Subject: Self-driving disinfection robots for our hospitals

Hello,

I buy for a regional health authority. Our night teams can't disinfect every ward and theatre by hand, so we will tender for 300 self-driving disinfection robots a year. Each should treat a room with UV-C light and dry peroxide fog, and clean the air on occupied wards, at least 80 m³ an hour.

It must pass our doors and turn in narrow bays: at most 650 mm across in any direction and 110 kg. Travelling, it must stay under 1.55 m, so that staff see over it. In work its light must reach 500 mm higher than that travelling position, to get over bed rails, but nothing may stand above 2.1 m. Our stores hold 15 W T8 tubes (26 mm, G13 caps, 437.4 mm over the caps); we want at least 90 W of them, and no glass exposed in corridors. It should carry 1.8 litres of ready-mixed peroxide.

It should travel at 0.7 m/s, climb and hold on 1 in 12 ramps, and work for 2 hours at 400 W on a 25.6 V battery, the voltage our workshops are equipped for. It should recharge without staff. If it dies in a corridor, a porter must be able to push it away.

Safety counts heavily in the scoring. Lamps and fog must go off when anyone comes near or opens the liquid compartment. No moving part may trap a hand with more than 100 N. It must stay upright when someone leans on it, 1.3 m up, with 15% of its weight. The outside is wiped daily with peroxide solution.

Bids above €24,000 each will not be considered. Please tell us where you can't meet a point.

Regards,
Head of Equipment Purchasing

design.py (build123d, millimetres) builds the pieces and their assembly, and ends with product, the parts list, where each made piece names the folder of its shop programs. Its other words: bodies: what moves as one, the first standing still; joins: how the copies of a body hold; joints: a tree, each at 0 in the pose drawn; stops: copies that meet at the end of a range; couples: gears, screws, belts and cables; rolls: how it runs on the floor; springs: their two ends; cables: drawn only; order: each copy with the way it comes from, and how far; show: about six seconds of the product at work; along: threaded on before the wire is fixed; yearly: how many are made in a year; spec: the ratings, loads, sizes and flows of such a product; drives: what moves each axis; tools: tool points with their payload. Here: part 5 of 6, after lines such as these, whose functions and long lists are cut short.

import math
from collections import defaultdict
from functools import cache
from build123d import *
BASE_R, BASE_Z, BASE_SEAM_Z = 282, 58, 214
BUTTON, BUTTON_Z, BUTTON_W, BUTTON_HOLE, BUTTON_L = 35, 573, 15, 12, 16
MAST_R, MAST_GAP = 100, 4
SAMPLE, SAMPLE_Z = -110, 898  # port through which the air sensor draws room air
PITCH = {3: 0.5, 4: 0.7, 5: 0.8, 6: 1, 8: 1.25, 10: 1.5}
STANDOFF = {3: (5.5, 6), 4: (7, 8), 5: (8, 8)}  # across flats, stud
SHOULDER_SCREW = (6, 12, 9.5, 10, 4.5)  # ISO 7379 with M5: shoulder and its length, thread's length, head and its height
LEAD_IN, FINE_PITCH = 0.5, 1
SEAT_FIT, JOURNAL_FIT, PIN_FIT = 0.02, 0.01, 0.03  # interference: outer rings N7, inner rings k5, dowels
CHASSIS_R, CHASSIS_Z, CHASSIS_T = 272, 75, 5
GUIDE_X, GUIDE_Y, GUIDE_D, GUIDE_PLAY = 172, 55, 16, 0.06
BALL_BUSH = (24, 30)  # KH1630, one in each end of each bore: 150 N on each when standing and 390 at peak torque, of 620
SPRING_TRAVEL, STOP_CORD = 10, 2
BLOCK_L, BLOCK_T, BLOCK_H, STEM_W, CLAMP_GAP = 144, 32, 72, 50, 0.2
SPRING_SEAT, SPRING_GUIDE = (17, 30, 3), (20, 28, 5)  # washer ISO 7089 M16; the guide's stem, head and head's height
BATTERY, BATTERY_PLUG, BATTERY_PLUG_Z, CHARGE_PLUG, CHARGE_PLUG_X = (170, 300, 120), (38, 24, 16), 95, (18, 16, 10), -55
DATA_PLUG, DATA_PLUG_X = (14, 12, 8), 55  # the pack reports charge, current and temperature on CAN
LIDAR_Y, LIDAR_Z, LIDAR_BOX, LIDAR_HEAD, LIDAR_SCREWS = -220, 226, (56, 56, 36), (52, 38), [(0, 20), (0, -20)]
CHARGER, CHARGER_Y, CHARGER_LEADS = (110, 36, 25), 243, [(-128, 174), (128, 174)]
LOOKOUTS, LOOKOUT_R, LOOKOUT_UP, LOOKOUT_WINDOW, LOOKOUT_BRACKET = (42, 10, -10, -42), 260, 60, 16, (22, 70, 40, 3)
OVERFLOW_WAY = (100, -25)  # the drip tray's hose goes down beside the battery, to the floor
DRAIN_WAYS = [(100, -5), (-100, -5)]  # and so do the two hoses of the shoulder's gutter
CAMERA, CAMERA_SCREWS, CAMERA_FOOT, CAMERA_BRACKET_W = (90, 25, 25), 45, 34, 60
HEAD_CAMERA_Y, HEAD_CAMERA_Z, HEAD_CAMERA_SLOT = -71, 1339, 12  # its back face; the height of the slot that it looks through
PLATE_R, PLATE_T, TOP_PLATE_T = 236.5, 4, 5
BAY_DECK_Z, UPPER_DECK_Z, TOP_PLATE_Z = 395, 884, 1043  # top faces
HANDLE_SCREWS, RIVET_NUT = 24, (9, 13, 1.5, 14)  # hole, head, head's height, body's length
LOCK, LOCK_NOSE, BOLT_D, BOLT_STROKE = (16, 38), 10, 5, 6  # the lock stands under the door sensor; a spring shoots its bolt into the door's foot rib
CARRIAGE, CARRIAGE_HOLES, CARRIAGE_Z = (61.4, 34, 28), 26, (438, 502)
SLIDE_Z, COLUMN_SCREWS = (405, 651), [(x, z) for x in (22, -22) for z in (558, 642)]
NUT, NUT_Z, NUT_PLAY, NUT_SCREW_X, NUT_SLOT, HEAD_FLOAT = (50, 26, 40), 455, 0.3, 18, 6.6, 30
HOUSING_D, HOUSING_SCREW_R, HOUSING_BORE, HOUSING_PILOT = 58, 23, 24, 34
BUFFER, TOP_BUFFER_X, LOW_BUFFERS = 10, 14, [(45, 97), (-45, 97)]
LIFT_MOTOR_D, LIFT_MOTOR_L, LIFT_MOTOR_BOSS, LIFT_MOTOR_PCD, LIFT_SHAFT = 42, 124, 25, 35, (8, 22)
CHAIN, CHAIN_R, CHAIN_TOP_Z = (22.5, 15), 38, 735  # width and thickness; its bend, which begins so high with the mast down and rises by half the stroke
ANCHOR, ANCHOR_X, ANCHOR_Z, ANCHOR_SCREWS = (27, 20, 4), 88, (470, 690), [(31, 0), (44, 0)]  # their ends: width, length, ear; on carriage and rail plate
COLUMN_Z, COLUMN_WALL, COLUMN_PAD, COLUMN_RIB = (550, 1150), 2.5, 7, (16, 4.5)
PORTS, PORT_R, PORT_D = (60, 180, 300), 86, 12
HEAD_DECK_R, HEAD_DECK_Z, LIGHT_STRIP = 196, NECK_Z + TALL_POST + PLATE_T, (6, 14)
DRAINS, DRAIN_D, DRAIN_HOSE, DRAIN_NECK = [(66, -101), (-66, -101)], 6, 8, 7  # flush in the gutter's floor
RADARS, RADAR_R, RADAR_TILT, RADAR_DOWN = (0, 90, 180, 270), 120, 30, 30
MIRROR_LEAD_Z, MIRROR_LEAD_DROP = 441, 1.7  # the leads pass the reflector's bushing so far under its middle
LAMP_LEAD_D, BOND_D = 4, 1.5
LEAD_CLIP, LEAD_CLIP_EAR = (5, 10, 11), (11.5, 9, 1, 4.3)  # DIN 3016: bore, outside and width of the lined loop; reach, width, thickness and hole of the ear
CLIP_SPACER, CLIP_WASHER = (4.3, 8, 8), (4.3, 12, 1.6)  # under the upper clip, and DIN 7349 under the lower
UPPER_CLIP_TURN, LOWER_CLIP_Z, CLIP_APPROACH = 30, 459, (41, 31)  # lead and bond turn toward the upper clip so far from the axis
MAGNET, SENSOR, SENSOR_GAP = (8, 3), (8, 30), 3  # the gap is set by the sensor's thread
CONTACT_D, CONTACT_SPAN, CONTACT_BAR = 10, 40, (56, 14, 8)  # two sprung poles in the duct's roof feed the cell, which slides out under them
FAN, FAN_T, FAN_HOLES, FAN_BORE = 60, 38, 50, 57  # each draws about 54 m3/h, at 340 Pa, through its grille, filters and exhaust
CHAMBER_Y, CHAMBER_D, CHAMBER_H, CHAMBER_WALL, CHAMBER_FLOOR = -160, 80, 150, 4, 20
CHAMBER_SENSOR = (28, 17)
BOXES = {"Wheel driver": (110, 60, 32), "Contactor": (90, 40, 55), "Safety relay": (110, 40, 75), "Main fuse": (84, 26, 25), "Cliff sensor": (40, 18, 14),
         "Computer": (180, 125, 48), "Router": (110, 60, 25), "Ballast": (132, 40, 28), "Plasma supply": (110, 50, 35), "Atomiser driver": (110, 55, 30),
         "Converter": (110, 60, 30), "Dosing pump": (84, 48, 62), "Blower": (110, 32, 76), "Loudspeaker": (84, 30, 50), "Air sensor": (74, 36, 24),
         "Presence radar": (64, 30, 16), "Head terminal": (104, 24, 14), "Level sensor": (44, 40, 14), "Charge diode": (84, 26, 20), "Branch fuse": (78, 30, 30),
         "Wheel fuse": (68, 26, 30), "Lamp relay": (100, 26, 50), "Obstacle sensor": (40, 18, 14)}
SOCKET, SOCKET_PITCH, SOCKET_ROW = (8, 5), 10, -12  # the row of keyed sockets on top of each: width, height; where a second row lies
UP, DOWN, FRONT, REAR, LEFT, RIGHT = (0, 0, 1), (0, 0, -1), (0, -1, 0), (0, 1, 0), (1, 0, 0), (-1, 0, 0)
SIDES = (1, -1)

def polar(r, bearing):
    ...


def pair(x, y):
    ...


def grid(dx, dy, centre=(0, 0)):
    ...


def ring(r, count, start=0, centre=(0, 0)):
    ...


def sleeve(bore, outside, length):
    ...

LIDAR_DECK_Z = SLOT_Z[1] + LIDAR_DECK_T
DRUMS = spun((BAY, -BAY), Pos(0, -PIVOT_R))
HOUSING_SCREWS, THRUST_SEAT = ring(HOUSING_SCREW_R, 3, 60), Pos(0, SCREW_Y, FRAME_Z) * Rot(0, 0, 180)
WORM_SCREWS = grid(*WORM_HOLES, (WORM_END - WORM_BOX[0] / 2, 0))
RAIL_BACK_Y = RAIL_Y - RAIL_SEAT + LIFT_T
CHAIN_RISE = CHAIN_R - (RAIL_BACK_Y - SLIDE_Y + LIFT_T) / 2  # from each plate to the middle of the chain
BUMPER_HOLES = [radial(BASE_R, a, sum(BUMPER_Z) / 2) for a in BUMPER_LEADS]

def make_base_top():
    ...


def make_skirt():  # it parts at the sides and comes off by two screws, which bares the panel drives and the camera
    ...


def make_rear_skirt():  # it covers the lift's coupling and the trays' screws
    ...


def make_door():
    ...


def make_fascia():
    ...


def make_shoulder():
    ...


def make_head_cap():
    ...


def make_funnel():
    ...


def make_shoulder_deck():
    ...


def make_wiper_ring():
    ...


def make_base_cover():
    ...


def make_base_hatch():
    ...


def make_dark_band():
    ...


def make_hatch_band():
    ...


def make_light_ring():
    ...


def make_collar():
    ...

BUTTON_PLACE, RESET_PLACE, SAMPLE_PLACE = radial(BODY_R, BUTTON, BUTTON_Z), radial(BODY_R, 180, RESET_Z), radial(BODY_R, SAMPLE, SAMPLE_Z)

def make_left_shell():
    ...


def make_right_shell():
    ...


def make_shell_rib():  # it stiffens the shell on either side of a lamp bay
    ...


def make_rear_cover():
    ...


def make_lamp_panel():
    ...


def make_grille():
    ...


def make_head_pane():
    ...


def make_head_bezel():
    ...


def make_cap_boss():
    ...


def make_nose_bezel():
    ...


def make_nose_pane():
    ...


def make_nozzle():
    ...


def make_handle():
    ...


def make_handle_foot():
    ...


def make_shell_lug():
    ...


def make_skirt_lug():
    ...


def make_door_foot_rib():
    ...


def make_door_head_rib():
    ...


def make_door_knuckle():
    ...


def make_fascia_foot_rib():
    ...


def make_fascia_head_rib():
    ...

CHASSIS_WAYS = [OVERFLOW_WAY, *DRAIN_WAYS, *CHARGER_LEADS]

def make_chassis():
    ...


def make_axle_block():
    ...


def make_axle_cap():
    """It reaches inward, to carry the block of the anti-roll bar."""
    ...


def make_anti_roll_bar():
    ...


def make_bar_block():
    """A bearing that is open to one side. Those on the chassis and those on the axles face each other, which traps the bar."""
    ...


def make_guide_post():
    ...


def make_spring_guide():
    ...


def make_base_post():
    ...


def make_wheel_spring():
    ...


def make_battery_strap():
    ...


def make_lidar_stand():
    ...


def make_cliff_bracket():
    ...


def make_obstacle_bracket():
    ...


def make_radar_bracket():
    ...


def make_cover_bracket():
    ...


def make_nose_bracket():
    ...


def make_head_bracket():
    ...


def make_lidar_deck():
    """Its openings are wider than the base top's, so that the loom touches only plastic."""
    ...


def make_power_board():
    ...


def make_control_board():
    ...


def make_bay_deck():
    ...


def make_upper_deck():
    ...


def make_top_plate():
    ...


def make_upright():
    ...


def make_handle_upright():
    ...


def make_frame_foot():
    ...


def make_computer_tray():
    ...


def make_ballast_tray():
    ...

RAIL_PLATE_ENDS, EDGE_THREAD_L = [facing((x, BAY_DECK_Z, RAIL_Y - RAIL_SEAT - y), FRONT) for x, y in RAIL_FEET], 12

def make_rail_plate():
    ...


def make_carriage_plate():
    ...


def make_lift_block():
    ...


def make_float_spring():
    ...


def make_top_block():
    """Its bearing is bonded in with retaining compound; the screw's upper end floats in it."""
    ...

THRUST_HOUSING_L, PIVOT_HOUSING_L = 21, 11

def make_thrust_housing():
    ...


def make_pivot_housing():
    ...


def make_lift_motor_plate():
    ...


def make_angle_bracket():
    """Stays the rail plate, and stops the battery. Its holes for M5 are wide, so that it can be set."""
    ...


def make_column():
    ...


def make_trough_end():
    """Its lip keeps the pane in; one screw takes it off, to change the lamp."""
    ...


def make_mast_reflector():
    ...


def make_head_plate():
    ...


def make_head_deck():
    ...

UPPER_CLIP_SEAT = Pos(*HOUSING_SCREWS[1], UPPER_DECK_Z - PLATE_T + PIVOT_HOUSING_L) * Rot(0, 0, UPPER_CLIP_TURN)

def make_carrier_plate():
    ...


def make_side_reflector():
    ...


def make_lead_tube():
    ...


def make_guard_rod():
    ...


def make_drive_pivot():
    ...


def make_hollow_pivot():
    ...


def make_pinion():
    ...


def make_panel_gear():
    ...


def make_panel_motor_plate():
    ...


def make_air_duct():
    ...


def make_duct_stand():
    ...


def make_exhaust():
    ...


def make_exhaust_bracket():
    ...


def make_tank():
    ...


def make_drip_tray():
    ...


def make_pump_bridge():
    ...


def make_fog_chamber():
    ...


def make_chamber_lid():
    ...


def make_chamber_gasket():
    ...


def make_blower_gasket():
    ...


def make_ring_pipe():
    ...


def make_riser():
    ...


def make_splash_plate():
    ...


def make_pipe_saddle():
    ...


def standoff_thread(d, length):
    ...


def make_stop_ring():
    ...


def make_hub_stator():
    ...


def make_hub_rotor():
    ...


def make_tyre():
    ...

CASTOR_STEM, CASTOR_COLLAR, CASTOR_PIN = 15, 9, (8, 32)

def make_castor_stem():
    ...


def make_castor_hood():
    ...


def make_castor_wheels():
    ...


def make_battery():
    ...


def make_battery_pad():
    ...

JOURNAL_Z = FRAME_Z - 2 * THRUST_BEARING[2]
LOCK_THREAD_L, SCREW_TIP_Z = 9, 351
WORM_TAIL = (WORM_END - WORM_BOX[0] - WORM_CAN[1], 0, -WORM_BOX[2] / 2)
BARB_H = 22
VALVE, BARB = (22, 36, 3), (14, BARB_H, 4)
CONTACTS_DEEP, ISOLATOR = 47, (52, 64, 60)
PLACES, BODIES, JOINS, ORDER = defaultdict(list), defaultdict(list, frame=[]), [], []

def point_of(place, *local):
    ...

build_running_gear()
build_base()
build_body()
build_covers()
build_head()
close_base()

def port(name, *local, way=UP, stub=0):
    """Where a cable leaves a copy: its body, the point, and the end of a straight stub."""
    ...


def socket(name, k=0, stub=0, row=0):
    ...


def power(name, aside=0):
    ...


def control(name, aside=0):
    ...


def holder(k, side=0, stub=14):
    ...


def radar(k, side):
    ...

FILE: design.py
def lookout(k, side, stub=0):
    _, width, height = BOXES["Obstacle sensor"]
    return port(f"Obstacle sensor-{k}", 3 * side, -width / 2 - SOCKET[1], height / 2, way=FRONT, stub=stub)


def battery(x, plug):
    return port("Battery-1", x, BATTERY[1] / 2 + plug[1], BATTERY_PLUG_Z, way=REAR)


def cable(d, start, route, end, finish="black rubber"):
    """route: its corners, as points or as moves such as "z200 x-150 y", where a bare letter goes in line with the end.
    Corners after a "|" move with the end's body. Each is rounded to three diameters and a half."""
    spots, body = [(start[0], p) for p in start[1:]], start[0]
    for word in route.split() if isinstance(route, str) else route:
        if word == "|":
            body = end[0]
        elif isinstance(word, str):
            spot, axis = list(spots[-1][1]), "xyz".index(word[0])
            spot[axis] = float(word[1:] or tuple(end[2])[axis])
            spots.append((body, Vector(spot)))
        else:
            spots.append((body, Vector(word)))
    spots += [(end[0], p) for p in end[:0:-1]]
    spots = spots[:1] + [b for a, b in zip(spots, spots[1:]) if (b[1] - a[1]).length > 0.01]
    legs = [b[1] - a[1] for a, b in zip(spots, spots[1:])]
    setbacks = [0, *(3.5 * d * math.tan(math.radians(a.get_angle(b)) / 2) for a, b in zip(legs, legs[1:])), 0]
    room = [min(1, (leg.length - 1) / max(a + b, 1)) for leg, a, b in zip(legs, setbacks, setbacks[1:])]
    through = [(*spots[0], legs[0])]
    for k, (body, spot) in enumerate(spots[1:-1]):
        if setback := round(setbacks[k + 1] * min(room[k:k + 2]), 1):
            through += [(body, spot + leg.normalized() * sign * setback, leg) for sign, leg in zip((-1, 1), legs[k:k + 2])]
    through.append((*spots[-1], legs[-1]))
    return {"d": d, "finish": finish, "through": [[body, [round(v, 1) for v in spot], [round(v, 3) for v in leg.normalized()]] for body, spot, leg in through]}


def chain_end(k, aside, along):
    """A point in the mouth of an anchor, from which a lead runs down."""
    body, middle, _ = port(f"Chain anchor-{k}", 0, 0, CHAIN_RISE)
    return body, *[middle + Vector(aside, 0, along * ANCHOR[1] / 2)] * 2


def chain_loop(x):
    y = RAIL_BACK_Y + CHAIN_RISE - CHAIN_R
    return [["frame", [x, y + CHAIN_R * way[2], CHAIN_TOP_Z - CHAIN_R * way[1]], list(way)] for way in (UP, FRONT, DOWN)]


def chain(k):
    """The left (1) or right (2) cable chain."""
    (fixed, start, _), (moving, end, _) = chain_end(2 * k, 0, -1), chain_end(2 * k - 1, 0, -1)
    return {"d": CHAIN[1], "finish": "black plastic", "through": [[fixed, point_of(Pos(start)), list(UP)], *chain_loop(round(start.X, 1)), [moving, point_of(Pos(end)), list(DOWN)]]}


def chained(k, aside, d, start, route, climb, end, finish):
    """A lead that runs unbroken through a chain, so far aside of its middle."""
    fixed, moving = cable(d, start, route, chain_end(2 * k, aside, -1), finish), cable(d, chain_end(2 * k - 1, aside, 1), climb, end)
    return {**fixed, "through": fixed["through"] + chain_loop(fixed["through"][-1][1][0]) + moving["through"]}


def up_the_mast(aside, top):
    """Under the column, up its left hollow, away from the lamps' wires, and through both grommets of the head."""
    x, y = polar(MAST_R / 2, PORTS[0])
    return [f"z{LEAD_TURN_Z}", (x + aside, 10, LEAD_TURN_Z), f"z{COLUMN_Z[0] + 20}", (x + aside, y, COLUMN_Z[0] + 90),
            f"z{COLUMN_Z[1] - 90}", (aside, 4, COLUMN_Z[1] - 20), f"z{HEAD_DECK_Z + top}"]


def charge_lead(k, route, end, finish="black rubber"):
    """From a pole of the charging block, clear of the castor and up through the chassis."""
    x, y = CHARGER_LEADS[k]
    pole = port("Charging block-1", math.copysign(CHARGER[0] / 5, x), -CHARGER[1] / 2, 9 - CHARGER[2], way=FRONT)
    bushing = port(f"Lead bushing-{CHASSIS_WAYS.index((x, y)) + 1}", 0, 0, 0)
    below, above = cable(5, pole, "y x", bushing), cable(5, bushing, route, end, finish)
    return {**above, "through": below["through"] + above["through"][1:]}


RED, DATA, LAMP_WIRE, BOND, HOSE = "#b02020 rubber", "grey rubber", "white rubber", "#8fb82a rubber", "#dfe6e6 plastic"
LEAD_TURN_Z, XT60_POLE = SLIDE_Z[0] + 15, 3.6
SWITCH_POLES = [port("Main switch contacts-1", s * ISOLATOR[0] / 4, -ISOLATOR[1] / 2, 10 - ISOLATOR[2], way=FRONT) for s in SIDES]
PUMP_PORTS = [port("Dosing pump-1", s * 20, -14, BOXES["Dosing pump"][2]) for s in SIDES]
BATTERY_POLES = [battery(s * BATTERY_PLUG[0] / 4, BATTERY_PLUG) for s in SIDES]
CHARGE_POLES = [battery(CHARGE_PLUG_X - s * CHARGE_PLUG[0] / 4, CHARGE_PLUG) for s in SIDES]
BUMPER_PORTS = [("frame", place.position, (place * Pos(0, 0, -30)).position) for place in BUMPER_HOLES]
LAMP_CLIMBS = {k: [f"z{LEAD_TURN_Z}", (x, 10, LEAD_TURN_Z), f"z{COLUMN_Z[0] + 20}", (*tuple(holder(k)[2])[:2], COLUMN_Z[0] + 90)] for k, x in ((13, -46), (9, -38))}
CABLES = [
    # supply
    cable(6, BATTERY_POLES[0], "y228 x y", socket("Main fuse-1", 2), RED),
    cable(6, socket("Main fuse-1", -2), "z232 x80 y x32 z504 x76 z644 x z", SWITCH_POLES[0], RED),
    cable(6, SWITCH_POLES[1], "z644 y144 x-32 y196 z x", power("plus"), RED),
    cable(6, BATTERY_POLES[1], "y248 z300 y208 z x y", power("minus", 3)),
    charge_lead(0, "z120 x-196 y x z", socket("Charge diode-1", 2), RED),
    cable(5, socket("Charge diode-1", -2), "z216 y224 z x", CHARGE_POLES[0], RED),
    charge_lead(1, "z136 y216 x z y", CHARGE_POLES[1]),
    cable(3, control("dock"), "x136 y68 z604 y180 x-24 z200 y x z", socket("Charge diode-1"), DATA),
    cable(3, control("battery"), "x148 y172 z456 x24 y212 z x y", battery(DATA_PLUG_X, DATA_PLUG), DATA),
    cable(6, power("contactor", -XT60_POLE), "y204 z304 y z208 x92 z156 x z", socket("Contactor-1", -2), RED),
    cable(6, power("contactor", XT60_POLE), "y216 z288 y160 x y4 z172 y z", socket("Wheel fuse-1", 1.5)),
    cable(5, power("minus", -3), "y180 x76 y136 z y192 x y", socket("Branch fuse-1", -2)),
    cable(5, power("converter"), "y180 x-120 y124 z x-168 y x", socket("Converter-1", 2)),
    cable(4, power("control"), "y188 x36 z564 y156 x168 y z", control("supply")),
    cable(4, socket("Converter-1"), "x-164 y-12 z508 x184 z y", socket("Computer-1", -3)),
    cable(3, socket("Converter-1", -2), "x-160 z544 y148 x176 z y", socket("Router-1", -1)),
    # stop circuit
    cable(4, power("relay"), "y180 x-28 z220 y x", socket("Safety relay-1", 3.5)),
    cable(4, socket("Safety relay-1", 2.5), "z184 y196 x y", socket("Contactor-1", -1)),
    cable(4, port("Stop button contacts-1", -5, 19, 10 - CONTACTS_DEEP, way=REAR), "z1024 y-108 x-160 y12 z316 x-44 y100 z200 x y", socket("Safety relay-1", 1.5), RED),
    cable(3, port("Reset button-1", 0, 0, -BUTTON_L, way=DOWN), "y212 x-32 z400 y188 z204 y164 x y", socket("Safety relay-1", 0.5)),
    cable(3, control("safety"), "x144 y164 x108 z408 x-16 z208 x y z", socket("Safety relay-1", -0.5), DATA),
    cable(3, socket("Safety relay-1", -1.5), "z184 x-196 y x z", socket("Wheel driver-2", -1), DATA),
    cable(3, socket("Wheel driver-2", 2), "z124 x z", socket("Wheel driver-1", -2), DATA),
    cable(3, BUMPER_PORTS[0], "z180 y x z", socket("Safety relay-1", -2.5)),
    cable(3, BUMPER_PORTS[1], "y116 x-160 z168 x y", socket("Safety relay-1", -3.5)),
    cable(3, port("Lidar-1", -LIDAR_BOX[0] / 4, LIDAR_BOX[1] / 2, 12, way=REAR), "x y z", socket("Safety relay-1", 3.5, row=1), DATA),
    cable(3, lookout(1, -1), "z168 x y z", socket("Safety relay-1", 2.5, row=1), DATA),
    *(cable(3, lookout(k, 1, 30), "", lookout(k + 1, -1, 30), DATA) for k in range(1, len(LOOKOUTS))),
    cable(3, lookout(len(LOOKOUTS), 1), "z160 x y z", socket("Wheel driver-2", -2), DATA),
    cable(3, port("Hub motor stator-1", 5, 0, -BLOCK_T / 2, way=DOWN, stub=14), "| z200 y60 x y z", socket("Safety relay-1", 0.5, row=1), DATA),
    cable(3, port("Hub motor stator-2", -5, 0, -BLOCK_T / 2, way=DOWN, stub=14), "| z190 y100 x y", socket("Safety relay-1", -2.5, row=1), DATA),
    cable(3, port("Brake button-1", 0, 0, -BUTTON_L, way=DOWN), "y184 x32 z224 y92 x z196 y z", socket("Safety relay-1", 1.5, row=1)),
    # lamp interlock
    cable(3, socket("Lamp relay-1", -3), "x-184 y12 z996 y-124 x76 y x z", port("Hall switch-5", 0, 0, SENSOR[1]), DATA),
    chained(1, 2, 3, socket("Lamp relay-1", 2), "x-180 z508 x-140 y176 z664 x y z", [*up_the_mast(2, 50), "y", "x"], socket("Head terminal-1", -2), DATA),
    cable(3, control("door"), "x148 y-24 z444 x-180 y z x", socket("Lamp relay-1", -1), DATA),
    cable(3, control("interlock"), "x148 y144 z556 x-184 y68 z y", socket("Lamp relay-1", -2), DATA),
    # what the contactor feeds
    cable(6, socket("Contactor-1", 2), "z188 x208 y-20 x y z", socket("Wheel fuse-1", 0.5), RED),
    cable(7, socket("Wheel fuse-1", -1.5), "z164 x208 y-164 x y z", socket("Wheel driver-1", 3)),
    cable(7, socket("Wheel fuse-1", -0.5), "z184 y-116 z140 y x z", socket("Wheel driver-2", 3)),
    cable(5, socket("Contactor-1"), "z296 x68 y200 x z", socket("Branch fuse-1"), RED),
    cable(5, socket("Branch fuse-1", -1), "y196 z460 y148 x168 y z", control("switched")),
    cable(7, socket("Branch fuse-1", 1), "y200 z436 y148 x-148 z480 y x-192 z", socket("Lamp relay-1", 3)),
    cable(4, socket("Branch fuse-1", 2), "y192 x-124 y128 x-168 y z x", socket("Plasma supply-1", -1)),
    cable(7, socket("Lamp relay-1", 1), "x-195 z", socket("Atomiser driver-1", 1)),
    cable(7, socket("Atomiser driver-1", 2), "x-175 z", socket("Ballast-4", 2)),
    cable(7, socket("Ballast-4", 1), "x-173 z", socket("Ballast-3", 1)),
    cable(7, socket("Ballast-3", 2), "x-173 z", socket("Ballast-2", 2)),
    cable(7, socket("Ballast-2", 1), "x-173 z", socket("Ballast-1", 1)),
    # motors and their sensors
    cable(6, port("Hub motor stator-1", 0, 0, -BLOCK_T / 2, way=DOWN, stub=24), "| z195 y", socket("Wheel driver-1", -1)),
    cable(6, port("Hub motor stator-2", 0, 0, -BLOCK_T / 2, way=DOWN, stub=24), "| z195 y", socket("Wheel driver-2", 1)),
    cable(4, control("lift"), "x168 z452 y148 x28 y180 z x56 y", port("Lift motor-1", LIFT_MOTOR_D / 2 - 2, 0, 11 - LIFT_MOTOR_L, way=LEFT)),
    cable(3, control("lift encoder"), "x172 z352 y160 x z y", port("Lift motor-1", 0, LIFT_MOTOR_D / 2 - 2, 11 - LIFT_MOTOR_L, way=REAR), DATA),
    cable(3, control("low limit"), "x144 y176 z x y", port("Limit switch-1", 0, 0, SENSOR[1]), DATA),
    cable(3, control("high limit"), "x152 y172 z872 x z", port("Limit switch-2", 0, 0, SENSOR[1]), DATA),
    chained(1, -6, 3, control("pinch"), "x144 y176 z668 x y z", f"z{LEAD_TURN_Z + 15} y40 x z", port("Pinch switch-1", 0, 0, SENSOR[1]), DATA),
    cable(3, control("left panel"), "x176 z x y", port("Panel motor-1", *WORM_TAIL, way=RIGHT, stub=20)),
    cable(3, control("right panel"), "x144 y-16 z424 y16 x164 z x y", port("Panel motor-2", *WORM_TAIL, way=RIGHT, stub=20)),
    cable(3, control("left shut"), "x180 y144 z872 y0 z916 x y", port("Hall switch-1", 0, 0, SENSOR[1]), DATA),
    cable(3, control("left open"), "x172 y144 z872 y0 z984 x y", port("Hall switch-2", 0, 0, SENSOR[1]), DATA),
    cable(3, control("right shut"), "x136 y168 z872 x12 z1004 x y z", port("Hall switch-3", 0, 0, SENSOR[1]), DATA),
    cable(3, control("right open"), "x140 y144 z660 x-168 y0 z916 x y z", port("Hall switch-4", 0, 0, SENSOR[1]), DATA),
    # data
    cable(3, socket("Computer-1", 3), "x180 y88 z y", control("computer"), DATA),
    cable(3, control("wheels"), "x152 y164 z404 x4 z200 y64 x y z", socket("Wheel driver-1", 1), DATA),
    cable(3, socket("Wheel driver-1", -3), "z148 x y z", socket("Wheel driver-2", -3), DATA),
    cable(4, socket("Computer-1", 2), "x200 y28 z y", socket("Router-1", 1), DATA),
    cable(4, socket("Computer-1", -2), "x184 y140 z444 x72 y172 x24 z x80 y", port("Lidar-1", 0, -LIDAR_BOX[1] / 2, 12, way=FRONT), DATA),
    cable(4, socket("Computer-1", -1), "x184 z400 y4 z x y", port("Depth camera-1", -CAMERA[0] / 2 + 8, 0, 0, way=DOWN, stub=20), DATA),
    chained(1, -2, 4, socket("Computer-1"), "x200 z588 x124 y x z", up_the_mast(-2, HEAD_CAMERA_Z - HEAD_DECK_Z),
            port("Depth camera-2", -CAMERA[0] / 2 + 8, 0, 0, way=DOWN, stub=30), DATA),
    chained(1, 6, 3, control("head"), "x136 z668 y x z", [*up_the_mast(6, 42), "y", "x"], socket("Head terminal-1", 3.5), DATA),
    cable(3, socket("Computer-1", 1), "x192 y-4 x z988 y z", socket("Loudspeaker-1")),
    cable(3, control("air"), "x148 y172 z852 x-148 y20 x z924 y z", socket("Air sensor-1"), DATA),
    cable(3, control("level"), "x152 y-8 z504 x y z", socket("Level sensor-1"), DATA),
    cable(3, control("leak"), "x148 z620 y-20 z456 x y", port("Leak sensor-1", 0, 0, SENSOR[1]), DATA),
    cable(3, control("left cliff"), "x148 y180 z464 x32 z244 y z", socket("Cliff sensor-1", stub=14), DATA),
    cable(3, control("right cliff"), "x156 y160 z404 x-16 z204 x y", socket("Cliff sensor-2", stub=14), DATA),
    cable(3, control("rear cliff"), "x160 y168 z408 x z220 y", socket("Cliff sensor-3", stub=9), DATA),
    cable(3, control("lock"), "x140 y16 z656 x180 z y-120 x y", port("Door lock-1", 0, LOCK[0] / 2, 6 - LOCK[1], way=REAR)),
    cable(3, control("bolt"), "x144 z636 y0 x164 z y-68 x y", port("Door lock-1", 0, LOCK[0] / 2, 12 - LOCK[1], way=REAR), DATA),
    cable(3, control("chamber"), "x136 y144 x104 y-68 x80 y x z", port("Chamber sensor-1", 0, -CHAMBER_SENSOR[0] / 2, CHAMBER_SENSOR[1] / 2, way=FRONT), DATA),
    cable(2, control("button"), "x144 z600 x120 y-16 z536 x88 y z588 x", port("Door button-1", 0, BUTTON_HOLE / 2, -12, way=REAR), RED),
    cable(2, control("button", 3), "x148 z596 x124 y-16 z532 x88 y x", port("Door button-1", 0, -BUTTON_HOLE / 2, -12, way=FRONT)),
    # lamps, air and fog
    cable(3, control("lamps", -3.5), "x148 z856 y172 x y x-168 z x", socket("Ballast-1", 3), DATA),
    cable(3, control("lamps"), "x136 z652 y144 x-176 z y x", socket("Ballast-2", 3), DATA),
    cable(3, control("lamps", 3.5), "x140 z724 y148 z676 x-160 y z x", socket("Ballast-3", -1), DATA),
    cable(3, socket("Ballast-3", -2), "x-160 z", socket("Ballast-4", -2), DATA),
    cable(3, control("plasma"), "x168 y148 z664 x-172 y z", socket("Plasma supply-1", 3), DATA),
    cable(3, control("fog"), "x164 y156 z578 x-160 y z x", socket("Atomiser driver-1", -1), DATA),
    chained(2, -3, 4, socket("Ballast-3", 3), "x-164 y z664 x z", LAMP_CLIMBS[13], holder(13), LAMP_WIRE),
    chained(2, 3, 4, socket("Ballast-4", 3), "x-164 z656 y x z", LAMP_CLIMBS[9], holder(9), LAMP_WIRE),
    cable(2, holder(13, -3), "", holder(11), LAMP_WIRE),
    *(cable(2, holder(low + 1, -3), "", holder(low, 3), LAMP_WIRE) for low in (9, 11, 13)),
    cable(3, control("left fan"), "x160 z988 y x z", port("Air fan-1", 0, -FAN / 2, FAN_T / 2, way=FRONT)),
    cable(3, control("right fan"), "x144 y32 x164 y8 z992 y-108 x y z", port("Air fan-2", 0, -FAN / 2, FAN_T / 2, way=FRONT)),
    cable(4, socket("Plasma supply-1", -2), "x-180 y16 z1000 y-128 x y z", port("Cell contact-1", 0, 0, CONTACT_BAR[2]), RED),
    cable(4, socket("Plasma supply-1", -3), "x y-4 z892 x-148 z1000 x y z", port("Cell contact-2", 0, 0, CONTACT_BAR[2]), RED),
    cable(4, socket("Atomiser driver-1", -3), "x-168 y-24 z524 x-92 y-104 z652 x y z", port("Atomiser-1", 0, 0, -CHAMBER_FLOOR, way=DOWN)),
    cable(3, control("pump"), "x148 y-28 z520 x y", socket("Dosing pump-1")),
    cable(3, control("valve"), "x144 y-12 x112 z540 x88 y z", port("Drain valve-1", VALVE[0] / 2, 0, VALVE[1] / 2, way=LEFT)),
    cable(3, control("blower"), "x144 z696 x176 z1004 y-124 x y z", socket("Blower-1")),
    # 6 x 4 tube: tank to pump, pump to chamber, drain back to the tank, overflow to the floor; 8 x 6: the gutter's drains to the floor, and the air sensor's sample
    cable(6, port("Tank cap-1", -10, 0, BARB_H), "z660 x-80 z540 y x", PUMP_PORTS[0], HOSE),
    cable(6, PUMP_PORTS[1], "z532 x-84 y z664 x", port("Hose barb-1", 0, 0, BARB_H), HOSE),
    cable(6, port("Drain valve-1", 0, 0, VALVE[1], stub=12), "", port("Tank cap-1", 10, 0, BARB_H, stub=12), HOSE),
    cable(6, port("Hose barb-2", 0, 0, BARB_H, stub=20), [(*OVERFLOW_WAY, LIDAR_DECK_Z + 24)], port("Lead bushing-1", 0, 0, BASE_Z - CHASSIS_Z)),
    *(cable(DRAIN_HOSE, port(f"Drain fitting-{k}", 0, 0, BARB_H), ["z780", (x, -60, 700), "z540", (x, y, 460)], port(f"Lead bushing-{k + 1}", 0, 0, BASE_Z - CHASSIS_Z), HOSE)
      for k, (x, y) in enumerate(DRAIN_WAYS, 1)),
    cable(8, port("Air sensor-1", 5, BOXES["Air sensor"][1] / 2, SAMPLE_Z - UPPER_DECK_Z, way=REAR), "", ("frame", SAMPLE_PLACE.position, (SAMPLE_PLACE * Pos(0, 0, -15)).position), HOSE),
    # the mast's chains, which stand in loops beside the rails, and the head
    chain(1),
    chain(2),
    cable(3, socket("Head terminal-1", -3), "z1312 y-8 x z", radar(1, -1), DATA),
    *(cable(3, radar(k, 1), "", radar(k + 1, -1), DATA) for k in range(1, len(RADARS))),
    cable(3, socket("Head terminal-1", 2.5), "z1311 y100 x150 y z", port("Light strip-1", HEAD_DECK_R - LIGHT_STRIP[0], 0, LIGHT_STRIP[1] / 2, way=RIGHT)),
]


def twist_run(drum, aside, ahead, behind):
    """A lead's corners, so far aside of the pivot's axis: ahead of the upper clip, at both ends of its run down the axis, and behind the reflector."""
    way_in, top, foot = drum * Rot(0, 0, UPPER_CLIP_TURN), UPPER_CLIP_SEAT.position.Z + CLIP_SPACER[2] + LEAD_CLIP[1] / 2, MIRROR_LEAD_Z - MIRROR_LEAD_DROP
    return [point_of(way_in, aside, ahead, top), point_of(way_in, aside, 0, top), "|", point_of(drum, aside, 0, foot), point_of(drum, aside, -behind, foot)]


# The lamp lead is a fine-stranded torsion cable, and the bond from reflector to frame a round copper braid; both are sheathed in FEP, which bears UV-C.
PIVOT_ROUTES = ["x-168 y12 z992 y-140 x{x} z{z}", "x-173 y16 z{z} y-42"]

for k, (drum, route) in enumerate(zip(DRUMS, PIVOT_ROUTES)):
    low, high = 4 * k + 1, 4 * k + 2
    lead, bond = twist_run(drum, BOND_D / 2, CLIP_APPROACH[0], 30), twist_run(drum, -LAMP_LEAD_D / 2, CLIP_APPROACH[1], 25)
    x, _, z = lead[0]
    CABLES += [cable(LAMP_LEAD_D, socket(f"Ballast-{k + 1}", -2), route.format(x=x, z=z).split() + lead, holder(low, stub=23.5), LAMP_WIRE)]
    CABLES += [cable(2, holder(low, -3), "", holder(low + 2), LAMP_WIRE)]
    CABLES += [cable(2, holder(high + n, -3), "", holder(low + n, 3), LAMP_WIRE) for n in (0, 2)]
    tag, nut = port(f"Pivot housing-{2 * k + 2}", *HOUSING_SCREWS[0], -PIVOT_HOUSING_L - 4, way=DOWN, stub=9), port(f"Clinch nut-{high + 2}", 0, 0, 3.5, stub=13.5)
    CABLES += [cable(BOND_D, tag, [point_of(drum * Rot(0, 0, UPPER_CLIP_TURN), -HOUSING_SCREW_R, CLIP_APPROACH[1], z), *bond], nut, BOND)]


# ---- Pieces
WHITE, GREY, PLAIN, BLACK, BRIGHT = "#e9e8e3 paint", "#a3a59b paint", "#dedcd2 plastic", "black plastic", "stainless steel"
ALU, SHEET_ALU, PROFILE_ALU = "aluminium 6061-T6", "aluminium 5052-H32", "aluminium 6063-T6"
STEEL, GALVANISED, SHAFT_STEEL = "mild steel S235", "galvanised steel DX51D", "hardened shaft steel"
STAINLESS, TURNED_STAINLESS = "stainless steel 304", "stainless steel 303"
MADE = {
    "Base cover": ("ABS", WHITE),
    "Dark band": ("PC", "#0c0c0e plastic"),
    "Base hatch": ("ABS", WHITE),
    "Hatch band": ("PC", "#0c0c0e plastic"),
    "Base top": ("ABS", WHITE),
    "Skirt": ("ABS", WHITE),
    "Rear skirt": ("ABS", WHITE),
    "Skirt lug": ("ABS", PLAIN),
    "Nose bezel": ("PA12", WHITE),
    "Nose pane": ("acrylic", "#08090c plastic"),
    "Left shell": ("ABS", WHITE),
    "Right shell": ("ABS", WHITE),
    "Rear cover": ("ABS", WHITE),
    "Shell lug": ("ABS", PLAIN),
    "Shell rib": ("ABS", PLAIN),
    "Lamp panel": ("ABS", WHITE),
    "Grille": (SHEET_ALU, WHITE),
    "Door": ("ABS", GREY),
    "Door foot rib": ("ABS", PLAIN),
    "Door head rib": ("ABS", PLAIN),
    "Door knuckle": ("ABS", PLAIN),
    "Fascia": ("ABS", GREY),
    "Fascia foot rib": ("ABS", PLAIN),
    "Fascia head rib": ("ABS", PLAIN),
    "Collar": ("ABS", GREY),
    "Shoulder": ("ABS", GREY),
    "Shoulder deck": ("ABS", "#c4c7c8 paint"),
    "Wiper ring": ("ABS", PLAIN),
    "Nozzle": ("PP", "#b4b6ae plastic"),
    "Handle": (PROFILE_ALU, "aluminium"),
    "Handle foot": (ALU, "aluminium"),
    "Funnel": ("ABS", WHITE),
    "Light ring": ("acrylic", "#3df06a plastic"),
    "Head cap": ("ABS", WHITE),
    "Cap boss": ("ABS", "white plastic"),
    "Head bezel": ("ABS", BLACK),
    "Head pane": ("acrylic", "#4a4c4c plastic"),
    "Chassis": (STEEL, "dark grey paint"),
    "Axle block": (ALU, "aluminium"),
    "Axle cap": (STEEL, "zinc steel"),
    "Guide post": (SHAFT_STEEL, "ground steel"),
    "Spring guide": (ALU, "aluminium"),
    "Wheel spring": ("spring steel", "grey zinc steel"),
    "Anti-roll bar": ("spring steel", "grey zinc steel"),
    "Bar block": ("acetal (POM)", BLACK),
    "Base post": (ALU, "aluminium"),
    "Battery strap": (GALVANISED, "zinc steel"),
    "Cover bracket": (GALVANISED, "zinc steel"),
    "Cliff bracket": (GALVANISED, "zinc steel"),
    "Obstacle bracket": (GALVANISED, "zinc steel"),
    "Lidar stand": (GALVANISED, "zinc steel"),
    "Nose bracket": (GALVANISED, "zinc steel"),
    "Head bracket": (GALVANISED, "zinc steel"),
    "Radar bracket": (GALVANISED, "zinc steel"),
    "Lidar deck": (SHEET_ALU, "aluminium"),
    "Power board": ("FR4", "green plastic"),
    "Control board": ("FR4", "green plastic"),
    "Bay deck": (STAINLESS, BRIGHT),
    "Upper deck": (STAINLESS, BRIGHT),
    "Top plate": (STAINLESS, BRIGHT),
    "Upright": (STAINLESS, BRIGHT),
    "Handle upright": (STAINLESS, BRIGHT),
    "Frame foot": (ALU, "aluminium"),
    "Computer tray": (SHEET_ALU, "aluminium"),
    "Ballast tray": (SHEET_ALU, "aluminium"),
    "Rail plate": (ALU, "aluminium"),
    "Angle bracket": (GALVANISED, "zinc steel"),
    "Carriage plate": (ALU, "aluminium"),
    "Lift block": (ALU, "aluminium"),
    "Float spring": (STAINLESS, BRIGHT),
    "Top block": (ALU, "aluminium"),
    "Thrust housing": (ALU, "aluminium"),
    "Lift motor plate": (STAINLESS, BRIGHT),
    "Column": (PROFILE_ALU, WHITE),
    "Trough end": (ALU, WHITE),
    "Mast reflector": (STAINLESS, "polished stainless steel"),
    "Head plate": (SHEET_ALU, WHITE),
    "Head deck": (SHEET_ALU, "aluminium"),
    "Side reflector": (STAINLESS, "polished stainless steel"),
    "Carrier plate": (STAINLESS, BRIGHT),
    "Guard rod": (STAINLESS, BRIGHT),
    "Lead tube": (STAINLESS, BRIGHT),
    "Drive pivot": (TURNED_STAINLESS, BRIGHT),
    "Hollow pivot": (TURNED_STAINLESS, BRIGHT),
    "Pivot housing": (ALU, "aluminium"),
    "Panel gear": ("brass C360", "brass"),
    "Pinion": (TURNED_STAINLESS, BRIGHT),
    "Panel motor plate": (STAINLESS, BRIGHT),
    "Duct stand": (GALVANISED, "zinc steel"),
    "Air duct": ("ABS", PLAIN),
    "Exhaust": ("HDPE", "#e8ecec plastic"),
    "Exhaust bracket": (GALVANISED, "zinc steel"),
    "Tank": ("HDPE", "#e8ecec plastic"),
    "Drip tray": ("HDPE", PLAIN),
    "Pump bridge": (STAINLESS, BRIGHT),
    "Fog chamber": ("PP", PLAIN),
    "Chamber lid": ("PP", PLAIN),
    "Chamber gasket": ("silicone", "#b5533c rubber"),
    "Blower gasket": ("foam", "dark grey foam"),
    "Ring pipe": ("HDPE", "#e8ecec plastic"),
    "Riser": ("stainless steel 316", BRIGHT),
    "Splash plate": ("stainless steel 316", BRIGHT),
    "Pipe saddle": ("acetal (POM)", PLAIN),
}


def unit(name, material, finish, grams, threads=None):
    return {"bought": name, "material": material, "finish": finish, "grams": grams, **({"threads": threads} if threads else {})}


def fastener(name):
    return {"bought": name, "material": "stainless steel 304", "finish": BRIGHT}


def tapped(d, centres, start, end, pitch=None):
    return [{"male": False, "d": d, "pitch": pitch or PITCH[d], "from": [*p, start], "to": [*p, end]} for p in centres]


def stud(d, end, start=0, pitch=None):
    return [{"male": True, "d": d, "pitch": pitch or PITCH[d], "from": [0, 0, start], "to": [0, 0, end]}]


def spacer(d, length):
    flats, tail = STANDOFF[d]
    grams = round(0.0073 * flats**2 * length, 1)
    return unit(f"nickel-plated hex spacer M{d}, {length} long, with a stud of {tail}", "brass", "nickel", grams,
                stud(d, -tail) + tapped(d, [(0, 0)], length, length - standoff_thread(d, length)))


HUB_MOTOR = "brushless hub motor wheel 170 x 40, 24 V 150 W, 7 N m, 18 peak, with sealed bearings, 1024-line encoder and 5 N m spring brake with latching hand release and its monitoring switch"
CASTOR = "twin-wheel castor 50, M10 x 15, 70 high, 40 kg"
PROFILE_RAIL = "profile rail 15 with two carriages, 636 long, 11.4 kN"
LEAD_SCREW = "lead screw Tr16 x 4 with machined ends and bronze block nut"
LIFT_MOTOR = "planetary gear motor 42 mm, 24 V, 420 rpm, 0.8 N m, encoder"
PANEL_MOTOR = "self-locking worm gear motor 24 V 10 W, 133 to 1, 30 rpm, 0.5 N m"
STOP_BUTTON = "mushroom emergency stop switch 22 mm, head 40, turn to release, two NC contacts"
MAIN_SWITCH = "rotary DC switch-disconnector IEC 60947-3, 48 V 63 A, 16 mm2 terminals, 22 mm central fixing"
DOOR_LATCH = "screw-on magnetic push latch 54 x 34, 14 mm travel"
DOOR_LOCK = "tubular solenoid bolt lock 16 x 38, 24 V 5 W, stroke 6, spring to lock, with bolt contact"
NECK_THREAD = stud(10, -CHAMBER_FLOOR, pitch=FINE_PITCH)
BOUGHT = {
    "Hub motor stator": unit(HUB_MOTOR, "steel", "steel", 1700),
    "Hub motor rotor": unit(HUB_MOTOR, "aluminium", "aluminium", 1200),
    "Tyre": unit(HUB_MOTOR, "rubber", "dark grey rubber", 380),
    "Castor stem": unit(CASTOR, "steel", "zinc steel", 36, stud(10, CASTOR_STEM)),
    "Castor hood": unit(CASTOR, "PA6", BLACK, 28),
    "Castor wheels": unit(CASTOR, "PA6", "light grey plastic", 50),
    "Guide bush": unit("sealed linear ball bushing KH1630, 16 x 24 x 30", "bearing steel", "steel", 28),
    "Stop ring": unit("rubber buffer ring 15 x 2, stretched on its post", "rubber NBR", "black rubber", 0.2),
    "Stop pad": unit("rubber buffer washer 16 x 30 x 2", "rubber NBR", "black rubber", 1.3),
    "Spring seat": fastener("ISO7089 M16"),
    "Battery": unit("LiFePO4 battery pack 25.6 V 40 Ah with BMS protection, charge gauge, thermistor, 50 A plug, charge plug and CAN plug", "ABS", "#24508c plastic", 9500),
    "Battery pad": unit("self-adhesive open-cell foam strip 30 x 6, 150 long", "foam", "dark grey foam", 1.5),
    "Castor nut": fastener("ISO4032 M10"),
    "Charging block": unit("docking charge contact block, 2 sprung poles, 30 V 20 A", "PA6", BLACK, 140),
    "Wheel driver": unit("brushless servo driver 24 V, 15 A, 30 A peak, CAN, with logic supply, brake output and safe direction and speed inputs", "aluminium", "black paint", 260),
    "Contactor": unit("DC contactor 24 V coil, 60 A", "PA6", BLACK, 220),
    "Safety relay": unit("configurable two-channel safety relay 24 V 3 W with safety edge, field and reset inputs", "PA6", "#e0b820 plastic", 230),
    "Lamp relay": unit("two-channel safety relay 24 V 2 W, two force-guided 16 A contacts in series", "PA6", "#e0b820 plastic", 130),
    "Main fuse": unit("bolt-down fuse 40 A 32 V in its holder", "PA6", BLACK, 55),
    "Charge diode": unit("ideal diode module 60 V 30 A with 25 A fuse and input-present contact", "aluminium", "aluminium", 50),
    "Branch fuse": unit("covered block with minus bar and three blade fuses, 15, 7.5 and 3 A, 32 V", "PA6", BLACK, 70),
    "Wheel fuse": unit("covered block with minus bar and two blade fuses, 15 A each, 32 V", "PA6", BLACK, 55),
    "Cliff sensor": unit("infrared time-of-flight cliff sensor 5 V, 2 m, 100 Hz", "ABS", BLACK, 10),
    "Obstacle sensor": unit("multizone infrared time-of-flight sensor 24 V 0.5 W, 60 x 60 degrees, 2 m, 60 Hz, CAN and field contact", "ABS", BLACK, 12),
    "Computer": unit("fanless industrial computer 12 V 35 W with inertial sensor", "aluminium", "dark grey paint", 1300),
    "Router": unit("5G and Wi-Fi router 12 V 6 W", "aluminium", "black paint", 230),
    "Ballast": unit("electronic twin ballast 24 V DC, 2 x 15 W, with enable input", "aluminium", "aluminium", 140),
    "Plasma supply": unit("high-voltage supply for two plasma cells, 24 V 20 W", "ABS", BLACK, 210),
    "Atomiser driver": unit("ultrasonic atomiser driver 24 V 80 W, 1.7 MHz", "aluminium", "aluminium", 190),
    "Converter": unit("DC/DC converter 24 V to 12 V 8 A", "aluminium", "aluminium", 280),
    "Dosing pump": unit("peristaltic dosing pump 24 V 5 W, 100 ml/min", "PP", "#2d6fb5 plastic", 210),
    "Loudspeaker": unit("boxed loudspeaker 8 ohm 5 W", "ABS", BLACK, 95),
    "Air sensor": unit("dust, humidity and peroxide sensor module 5 V, draws its sample through an 8 mm tube", "ABS", "#2d6fb5 plastic", 55),
    "Head terminal": unit("plug-in terminal block, 7 sockets", "PA6", BLACK, 45),
    "Presence radar": unit("24 GHz presence radar 24 V 1 W, 120 x 80 degrees, two contacts that open on a person or a fault", "ABS", BLACK, 20),
    "Level sensor": unit("capacitive level sensor 5 V, reads through a wall at 10 mm", "ABS", BLACK, 25),
    "Blower": unit("centrifugal blower 24 V 3 W, 6 m3/h at 100 Pa, outlet in its foot", "PBT", BLACK, 150),
    "Lidar": unit("2D lidar 12 V 3 W, 270 degrees, 10 m, with field outputs", "PC", BLACK, 140, tapped(3, LIDAR_SCREWS, 0, 8)),
    "Depth camera": unit("stereo depth camera 90 x 25 x 25, USB 5 V", "aluminium", "dark grey paint", 75, tapped(3, pair(CAMERA_SCREWS / 2, 0), 0, 4)),
    "Bumper": unit("self-adhesive safety switching edge 26 x 12, 610 long", "rubber EPDM", "black rubber", 170),
    "Rail": unit(PROFILE_RAIL, "bearing steel", "ground steel", 920),
    "Carriage": unit(PROFILE_RAIL, "bearing steel", "ground steel", 180, tapped(4, grid(CARRIAGE_HOLES, CARRIAGE_HOLES), CARRIAGE[2], CARRIAGE[2] - 5)),
    "Lead screw": unit(LEAD_SCREW, "steel C45", "steel", 860, stud(12, JOURNAL_Z - LOCK_THREAD_L, JOURNAL_Z + 1, 1)),
    "Lead nut": unit(LEAD_SCREW, "bronze", "bronze", 370, tapped(5, pair(NUT_SCREW_X, 0), 0, -EDGE_THREAD_L)),
    "Lock nut": fastener("ISO4035 M12x1"),
    "Sensor nut": fastener("ISO4035 M8x1"),
    "Standpipe nut": fastener("ISO4035 M10x1"),
    "Thrust bearing inner ring": unit("angular contact ball bearing 7001, 12 x 28 x 8", "bearing steel", "steel", 7),
    "Thrust bearing outer ring": unit("angular contact ball bearing 7001, 12 x 28 x 8", "bearing steel", "steel", 15),
    "Top bearing inner ring": {"bought": "BEARING 688"},
    "Top bearing outer ring": {"bought": "BEARING 688"},
    "Pivot bearing inner ring": {"bought": "BEARING 6902"},
    "Pivot bearing outer ring": {"bought": "BEARING 6902"},
    "Coupling": unit("clamp shaft coupling 8 x 8, 20 x 25, 2 N m", "aluminium", "aluminium", 18),
    "Lift motor": unit(LIFT_MOTOR, "steel", "grey zinc steel", 650, tapped(4, ring(LIFT_MOTOR_PCD / 2, 4, 45), 0, -8)),
    "Lift motor shaft": unit(LIFT_MOTOR, "steel C45", "steel", 12),
    "Buffer": unit("rubber buffer 10 x 10 with M4 stud", "rubber", "black rubber", 3, stud(4, -BUFFER)),
    "Limit switch": unit("inductive proximity sensor M8 x 1, 4 mm range, 24 V", "stainless steel", BRIGHT, 12, stud(8, SENSOR[1], pitch=FINE_PITCH)),
    "Pinch switch": unit("flush inductive proximity sensor M8 x 1, factor 1, 1.5 mm range on all metals, 24 V", "stainless steel", BRIGHT, 12, stud(8, SENSOR[1], pitch=FINE_PITCH)),
    "Hall switch": unit("Hall sensor M8 x 1, 24 V, two outputs", "stainless steel", BRIGHT, 12, stud(8, SENSOR[1], pitch=FINE_PITCH)),
    "Leak sensor": unit("optical liquid sensor M8 x 1, 24 V", "stainless steel", BRIGHT, 12, stud(8, SENSOR[1], pitch=FINE_PITCH)),
    "Panel motor": unit(PANEL_MOTOR, "zinc alloy", "zinc alloy", 147, tapped(3, WORM_SCREWS, 0, -5)),
    "Panel motor shaft": unit(PANEL_MOTOR, "steel", "steel", 9),
    "UV lamp": unit("UV-C quartz tube T8 15 W, G13", "glass", "#cfe6ff glass", 75),
    "Lamp holder": unit("push-in lamp holder clip G13 with lead spigot and PTFE leads", "PBT", "white plastic", 8),
    "Mast pane": unit("quartz glass pane, slit from tube 200 x 4, 470 long, ends ground and taped", "glass", "clear", 310),
    "Pane strip": unit("self-adhesive soft silicone foam strip 5 x 3, 456 long", "foam", "white foam", 1.2),
    "Wiper": unit("wiper ring 200 x 220 x 11 with retaining foot and thin lip", "rubber EPDM", "light grey rubber", 32),
    "Light strip": unit("self-adhesive RGB LED strip 24 V 12 W, 6 x 14, 1210 long", "PVC", "white plastic", 110),
    "Ring seal": unit("self-adhesive T-section seal strip 8 x 5, 1300 long", "rubber EPDM", "white rubber", 28),
    "Air fan": unit("axial fan 60 x 60 x 38, 24 V 17 W, 105 m3/h free, 700 Pa", "PBT", BLACK, 130),
    "Plasma cell": unit("plasma filter cassette 95.5 x 61.5 x 25 with two contact pads and pull tab", "aluminium", "aluminium", 110),
    "Carbon filter": unit("activated carbon and ozone catalyst filter cassette 95 x 61 x 15 with pull tab", "card", "black card", 45),
    "Prefilter": unit("foam prefilter 97.5 x 63.5 x 20", "foam", "dark grey foam", 6),
    "Cell contact": unit("high-voltage contact block, two sprung poles 40 apart, 8 kV", "PBT", BLACK, 12),
    "Fan seal": unit("self-adhesive closed-cell foam strip 10 x 8, 270 long", "foam", "dark grey foam", 2),
    "Vent seal": unit("self-adhesive closed-cell foam frame 68 x 96 x 12", "foam", "dark grey foam", 3),
    "Atomiser": unit("three-disc ultrasonic atomiser head 1.7 MHz, 1200 ml/h, FKM ring on its neck", "stainless steel 316", BRIGHT, 260, NECK_THREAD),
    "Chamber sensor": unit("capacitive level sensor 5 V with its strap clip", "ABS", "white plastic", 15),
    "Riser seal": unit("top-hat pipe seal for a 32 pipe in a 36 hole", "rubber EPDM", "black rubber", 3),
    "Nozzle seal": unit("top-hat pipe seal for a 9 pipe in a 12 hole", "rubber EPDM", "black rubber", 0.5),
    "Riser hose": unit("silicone hose 31 x 3, 34 long", "silicone", "#2d6fb5 rubber", 13),
    "Hose clip": unit("worm-drive hose clip DIN 3017, 25 to 40, 9 wide", "stainless steel", BRIGHT, 16),
    "Drain valve": unit("solenoid drain valve 24 V 3 W, PTFE and FKM", "PTFE", BLACK, 60, NECK_THREAD),
    "Hose barb": unit("push-in fitting M10 x 1 for 6 mm tube, FKM ring on its neck", "PP", "white plastic", 5, NECK_THREAD),
    "Drain fitting": unit("push-in fitting M10 x 1 for 8 mm tube, FKM ring on its neck", "PP", "white plastic", 4, stud(10, -DRAIN_NECK, pitch=FINE_PITCH)),
    "Tank cap": unit("vented stopper 25 with dip tube and two 6 mm quick couplings", "silicone", "#2d6fb5 rubber", 30),
    "Stop button body": unit(STOP_BUTTON, "PA6", BLACK, 14, stud(22, -13, pitch=1.5)),
    "Stop button head": unit(STOP_BUTTON, "PA6", "#a01820 plastic", 12),
    "Stop button nut": unit(STOP_BUTTON, "PA6", BLACK, 2, tapped(22, [(0, 0)], 0, 6, 1.5)),
    "Stop button contacts": unit(STOP_BUTTON, "PA6", "dark grey plastic", 30),
    "Main switch body": unit(MAIN_SWITCH, "PA6", BLACK, 14, stud(22, -13, pitch=1.5)),
    "Main switch head": unit(MAIN_SWITCH, "PA6", BLACK, 12),
    "Main switch nut": unit(MAIN_SWITCH, "PA6", BLACK, 2, tapped(22, [(0, 0)], 0, 6, 1.5)),
    "Main switch contacts": unit(MAIN_SWITCH, "PA6", "dark grey plastic", 220),
    "Door button": unit("square push button 14 mm, 24 V, self-adhesive bezel", "PC", "white plastic", 6),
    "Reset button": unit("square push button 14 mm, 24 V, blue, self-adhesive bezel", "PC", "#2d6fb5 plastic", 6),
    "Brake button": unit("square push button 14 mm, 24 V, yellow, self-adhesive bezel", "PC", "#e0b820 plastic", 6),
    "Door latch": unit(DOOR_LATCH, "ABS", "grey plastic", 7.9),
    "Latch plunger": unit(DOOR_LATCH, "acetal (POM)", "white plastic", 2.1),
    "Door lock": unit(DOOR_LOCK, "steel", "zinc steel", 36, stud(LOCK_NOSE, PLATE_T, pitch=FINE_PITCH)),
    "Lock bolt": unit(DOOR_LOCK, "stainless steel", BRIGHT, 10),
    "Strike plate": unit("self-adhesive steel strike plate 15 x 1", "steel", "zinc steel", 1.3),
    "Light seal": unit("self-adhesive silicone foam strip 8 x 20", "foam", "dark grey foam", 17),
    "Door washer": {"bought": "NYLON M6"},
    "Chain anchor": unit("open end bracket with strain relief for a cable chain 22.5 x 15", "PA6", BLACK, 10),
    "Loom grommet": unit("push-in cable bushing for an 80 mm hole", "PA6", BLACK, 5),
    "Grommet": unit("push-in cable bushing for a 40 mm hole", "PA6", BLACK, 2.5),
    "Lead bushing": unit("push-in cable bushing for a 12 mm hole", "PA6", BLACK, 0.6),
    "Pivot liner": unit("flanged nylon cable bushing 7 x 9 x 26", "PA6", "white plastic", 0.9),
    "Lead clip": unit("P-clip DIN 3016, 5 mm, band 9 wide, silicone-lined stainless steel, M4", "stainless steel", BRIGHT, 2.3),
    "Clip spacer": unit("round spacer M4 x 8, bore 4.3, outside 8", "stainless steel", BRIGHT, 2.3),
    "Clip washer": unit("thick washer DIN 7349, 4.3 x 12 x 1.6", "stainless steel", BRIGHT, 1.2),
    "Lower door pin": fastener("ISO2338 6x14"),
    "Upper door pin": fastener("ISO2338 6x24"),
    "Deck pin": unit("slotted spring pin ISO 8752, 4 x 28", "stainless steel", BRIGHT, 1.7),
    "Cover washer": unit("large washer ISO 7093, 3.2 x 9 x 0.8", "stainless steel", BRIGHT, 0.35),
    "Frame washer": unit("thick washer DIN 6340, 8.4 x 23 x 4", "stainless steel", BRIGHT, 11.4),
    "Shoulder screw": unit("shoulder screw ISO 7379, 6 x 12, M5", "stainless steel", BRIGHT, 6.5, stud(5, -sum(SHOULDER_SCREW[1:3]), -SHOULDER_SCREW[1])),
    "Sealing screw M4x16": unit("button head screw M4 x 16 with an EPDM sealing ring under its head", "stainless steel", BRIGHT, 1.9, stud(4, -16)),
    "Sealing screw M5x10": unit("button head screw M5 x 10 with an EPDM sealing ring under its head", "stainless steel", BRIGHT, 2.3, stud(5, -10)),
    "Clinch nut": {"bought": "CLINCH M3", "material": "stainless steel 420", "finish": BRIGHT},  # the hardened kind, which cuts into stainless sheet
    "Clip nut": {"bought": "CLINCH M4", "material": "stainless steel 420", "finish": BRIGHT},
    "Stop pin": fastener("ISO2338 6x12"),
    "Magnet": {"bought": "MAGNET 8x3"},
    "Insert": {"bought": "INSERT M4x6"},
    "Rivet nut": unit("blind rivet nut M6, flat head, sheet 0.5-3, stainless", "stainless steel", BRIGHT, 4.3, tapped(6, [(0, 0)], RIVET_NUT[2], -RIVET_NUT[3])),
    "Button screw M3x6": fastener("ISO7380 M3x6"),
    "Button screw M3x8": fastener("ISO7380 M3x8"),
    "Button screw M4x8": fastener("ISO7380 M4x8"),
    "Button screw M4x10": fastener("ISO7380 M4x10"),
    "Button screw M4x30": fastener("ISO7380 M4x30"),
    "Button screw M5x10": fastener("ISO7380 M5x10"),
    "Cap screw M3x5": fastener("ISO4762 M3x5"),
    "Cap screw M3x6": fastener("ISO4762 M3x6"),
    "Cap screw M4x8": fastener("ISO4762 M4x8"),
    "Cap screw M4x10": fastener("ISO4762 M4x10"),
    "Cap screw M4x12": fastener("ISO4762 M4x12"),
    "Cap screw M4x14": fastener("ISO4762 M4x14"),
    "Cap screw M4x16": fastener("ISO4762 M4x16"),
    "Cap screw M4x20": fastener("ISO4762 M4x20"),
    "Cap screw M4x25": fastener("ISO4762 M4x25"),
    "Cap screw M4x30": fastener("ISO4762 M4x30"),
    "Cap screw M5x8": fastener("ISO4762 M5x8"),
    "Cap screw M5x12": fastener("ISO4762 M5x12"),
    "Cap screw M5x20": fastener("ISO4762 M5x20"),
    "Cap screw M6x12": fastener("ISO4762 M6x12"),
    "Cap screw M6x20": fastener("ISO4762 M6x20"),
    "Cap screw M8x20": fastener("ISO4762 M8x20"),
    "Cap screw M8x70": fastener("ISO4762 M8x70"),
    "Cap screw M8x100": fastener("ISO4762 M8x100"),
    "Set screw M3x4": fastener("ISO4026 M3x4"),
    "Set screw M4x8": fastener("ISO4026 M4x8"),
    "Standoff M3x10": spacer(3, 10),
    "Standoff M3x12": spacer(3, 12),
    "Standoff M4x30": spacer(4, 30),
    "Standoff M4x40": spacer(4, 40),
    "Standoff M4x60": spacer(4, 60),
    "Standoff M5x120": spacer(5, 120),
    "Sunk screw M3x8": fastener("ISO10642 M3x8"),
    "Sunk screw M6x50": fastener("ISO10642 M6x50"),
    "Tapping screw 3.5x50": fastener("TAPPING 3.5x50"),
}


def placed(piece, shape):
    return [place * shape for place in PLACES[piece]]


if __name__ == "__main__":
    assembly = Compound(children=[
        *placed("Base cover", make_base_cover()),  # Base cover
        *placed("Dark band", make_dark_band()),  # Dark band
        *placed("Base hatch", make_base_hatch()),  # Base hatch
        *placed("Hatch band", make_hatch_band()),  # Hatch band
        *placed("Base top", make_base_top()),  # Base top
        *placed("Skirt", make_skirt()),  # Skirt
        *placed("Rear skirt", make_rear_skirt()),  # Rear skirt
        *placed("Skirt lug", make_skirt_lug()),  # Skirt lug
        *placed("Nose bezel", make_nose_bezel()),  # Nose bezel
        *placed("Nose pane", make_nose_pane()),  # Nose pane
        *placed("Left shell", make_left_shell()),  # Left shell
        *placed("Right shell", make_right_shell()),  # Right shell
        *placed("Rear cover", make_rear_cover()),  # Rear cover
        *placed("Shell lug", make_shell_lug()),  # Shell lug
        *placed("Shell rib", make_shell_rib()),  # Shell rib
        *placed("Lamp panel", make_lamp_panel()),  # Lamp panel
        *placed("Grille", make_grille()),  # Grille
        *placed("Door", make_door()),  # Door
        *placed("Door foot rib", make_door_foot_rib()),  # Door foot rib
        *placed("Door head rib", make_door_head_rib()),  # Door head rib
        *placed("Door knuckle", make_door_knuckle()),  # Door knuckle
        *placed("Fascia", make_fascia()),  # Fascia
        *placed("Fascia foot rib", make_fascia_foot_rib()),  # Fascia foot rib
        *placed("Fascia head rib", make_fascia_head_rib()),  # Fascia head rib
        *placed("Collar", make_collar()),  # Collar
        *placed("Shoulder", make_shoulder()),  # Shoulder
        *placed("Shoulder deck", make_shoulder_deck()),  # Shoulder deck
        *placed("Wiper ring", make_wiper_ring()),  # Wiper ring
        *placed("Nozzle", make_nozzle()),  # Nozzle
        *placed("Handle", make_handle()),  # Handle
        *placed("Handle foot", make_handle_foot()),  # Handle foot
        *placed("Funnel", make_funnel()),  # Funnel
        *placed("Light ring", make_light_ring()),  # Light ring
        *placed("Head cap", make_head_cap()),  # Head cap
        *placed("Cap boss", make_cap_boss()),  # Cap boss
        *placed("Head bezel", make_head_bezel()),  # Head bezel
        *placed("Head pane", make_head_pane()),  # Head pane
        *placed("Chassis", make_chassis()),  # Chassis
        *placed("Axle block", make_axle_block()),  # Axle block
        *placed("Axle cap", make_axle_cap()),  # Axle cap
        *placed("Guide post", make_guide_post()),  # Guide post
        *placed("Spring guide", make_spring_guide()),  # Spring guide
        *placed("Wheel spring", make_wheel_spring()),  # Wheel spring
        *placed("Anti-roll bar", make_anti_roll_bar()),  # Anti-roll bar
        *placed("Bar block", make_bar_block()),  # Bar block
        *placed("Base post", make_base_post()),  # Base post
        *placed("Battery strap", make_battery_strap()),  # Battery strap
        *placed("Cover bracket", make_cover_bracket()),  # Cover bracket
        *placed("Cliff bracket", make_cliff_bracket()),  # Cliff bracket
        *placed("Obstacle bracket", make_obstacle_bracket()),  # Obstacle bracket
        *placed("Lidar stand", make_lidar_stand()),  # Lidar stand
        *placed("Nose bracket", make_nose_bracket()),  # Nose bracket
        *placed("Head bracket", make_head_bracket()),  # Head bracket
        *placed("Radar bracket", make_radar_bracket()),  # Radar bracket
        *placed("Lidar deck", make_lidar_deck()),  # Lidar deck
        *placed("Power board", make_power_board()),  # Power board
        *placed("Control board", make_control_board()),  # Control board
        *placed("Bay deck", make_bay_deck()),  # Bay deck
        *placed("Upper deck", make_upper_deck()),  # Upper deck
        *placed("Top plate", make_top_plate()),  # Top plate
        *placed("Upright", make_upright()),  # Upright
        *placed("Handle upright", make_handle_upright()),  # Handle upright
        *placed("Frame foot", make_frame_foot()),  # Frame foot
        *placed("Computer tray", make_computer_tray()),  # Computer tray
        *placed("Ballast tray", make_ballast_tray()),  # Ballast tray
        *placed("Rail plate", make_rail_plate()),  # Rail plate
        *placed("Angle bracket", make_angle_bracket()),  # Angle bracket
        *placed("Carriage plate", make_carriage_plate()),  # Carriage plate
        *placed("Lift block", make_lift_block()),  # Lift block
        *placed("Float spring", make_float_spring()),  # Float spring
        *placed("Top block", make_top_block()),  # Top block
        *placed("Thrust housing", make_thrust_housing()),  # Thrust housing
        *placed("Lift motor plate", make_lift_motor_plate()),  # Lift motor plate
        *placed("Column", make_column()),  # Column
        *placed("Trough end", make_trough_end()),  # Trough end
        *placed("Mast reflector", make_mast_reflector()),  # Mast reflector
        *placed("Head plate", make_head_plate()),  # Head plate
        *placed("Head deck", make_head_deck()),  # Head deck
        *placed("Side reflector", make_side_reflector()),  # Side reflector
        *placed("Carrier plate", make_carrier_plate()),  # Carrier plate
        *placed("Guard rod", make_guard_rod()),  # Guard rod
        *placed("Lead tube", make_lead_tube()),  # Lead tube
        *placed("Drive pivot", make_drive_pivot()),  # Drive pivot
        *placed("Hollow pivot", make_hollow_pivot()),  # Hollow pivot
        *placed("Pivot housing", make_pivot_housing()),  # Pivot housing
        *placed("Panel gear", make_panel_gear()),  # Panel gear
        *placed("Pinion", make_pinion()),  # Pinion
        *placed("Panel motor plate", make_panel_motor_plate()),  # Panel motor plate
        *placed("Duct stand", make_duct_stand()),  # Duct stand
        *placed("Air duct", make_air_duct()),  # Air duct
        *placed("Exhaust", make_exhaust()),  # Exhaust
        *placed("Exhaust bracket", make_exhaust_bracket()),  # Exhaust bracket
        *placed("Tank", make_tank()),  # Tank
        *placed("Drip tray", make_drip_tray()),  # Drip tray
        *placed("Pump bridge", make_pump_bridge()),  # Pump bridge
        *placed("Fog chamber", make_fog_chamber()),  # Fog chamber
        *placed("Chamber lid", make_chamber_lid()),  # Chamber lid
        *placed("Chamber gasket", make_chamber_gasket()),  # Chamber gasket
        *placed("Blower gasket", make_blower_gasket()),  # Blower gasket
        *placed("Ring pipe", make_ring_pipe()),  # Ring pipe
        *placed("Riser", make_riser()),  # Riser
        *placed("Splash plate", make_splash_plate()),  # Splash plate
        *placed("Pipe saddle", make_pipe_saddle()),  # Pipe saddle
        *placed("Hub motor stator", make_hub_stator()),  # Hub motor stator
        *placed("Hub motor rotor", make_hub_rotor()),  # Hub motor rotor
        *placed("Tyre", make_tyre()),  # Tyre
        *placed("Castor stem", make_castor_stem()),  # Castor stem
        *placed("Castor hood", make_castor_hood()),  # Castor hood
        *placed("Castor wheels", make_castor_wheels()),  # Castor wheels
        *placed("Guide bush", sleeve(GUIDE_D + GUIDE_PLAY, BALL_BUSH[0] + 2 * SEAT_FIT, BALL_BUSH[1])),  # Guide bush
        *placed("Stop ring", make_stop_ring()),  # Stop ring
        *placed("Stop pad", sleeve(GUIDE_D - 0.2, SPRING_SEAT[1], STOP_CORD)),  # Stop pad
        *placed("Spring seat", sleeve(*SPRING_SEAT)),  # Spring seat
        *placed("Battery", make_battery()),  # Battery
        *placed("Battery pad", make_battery_pad()),  # Battery pad
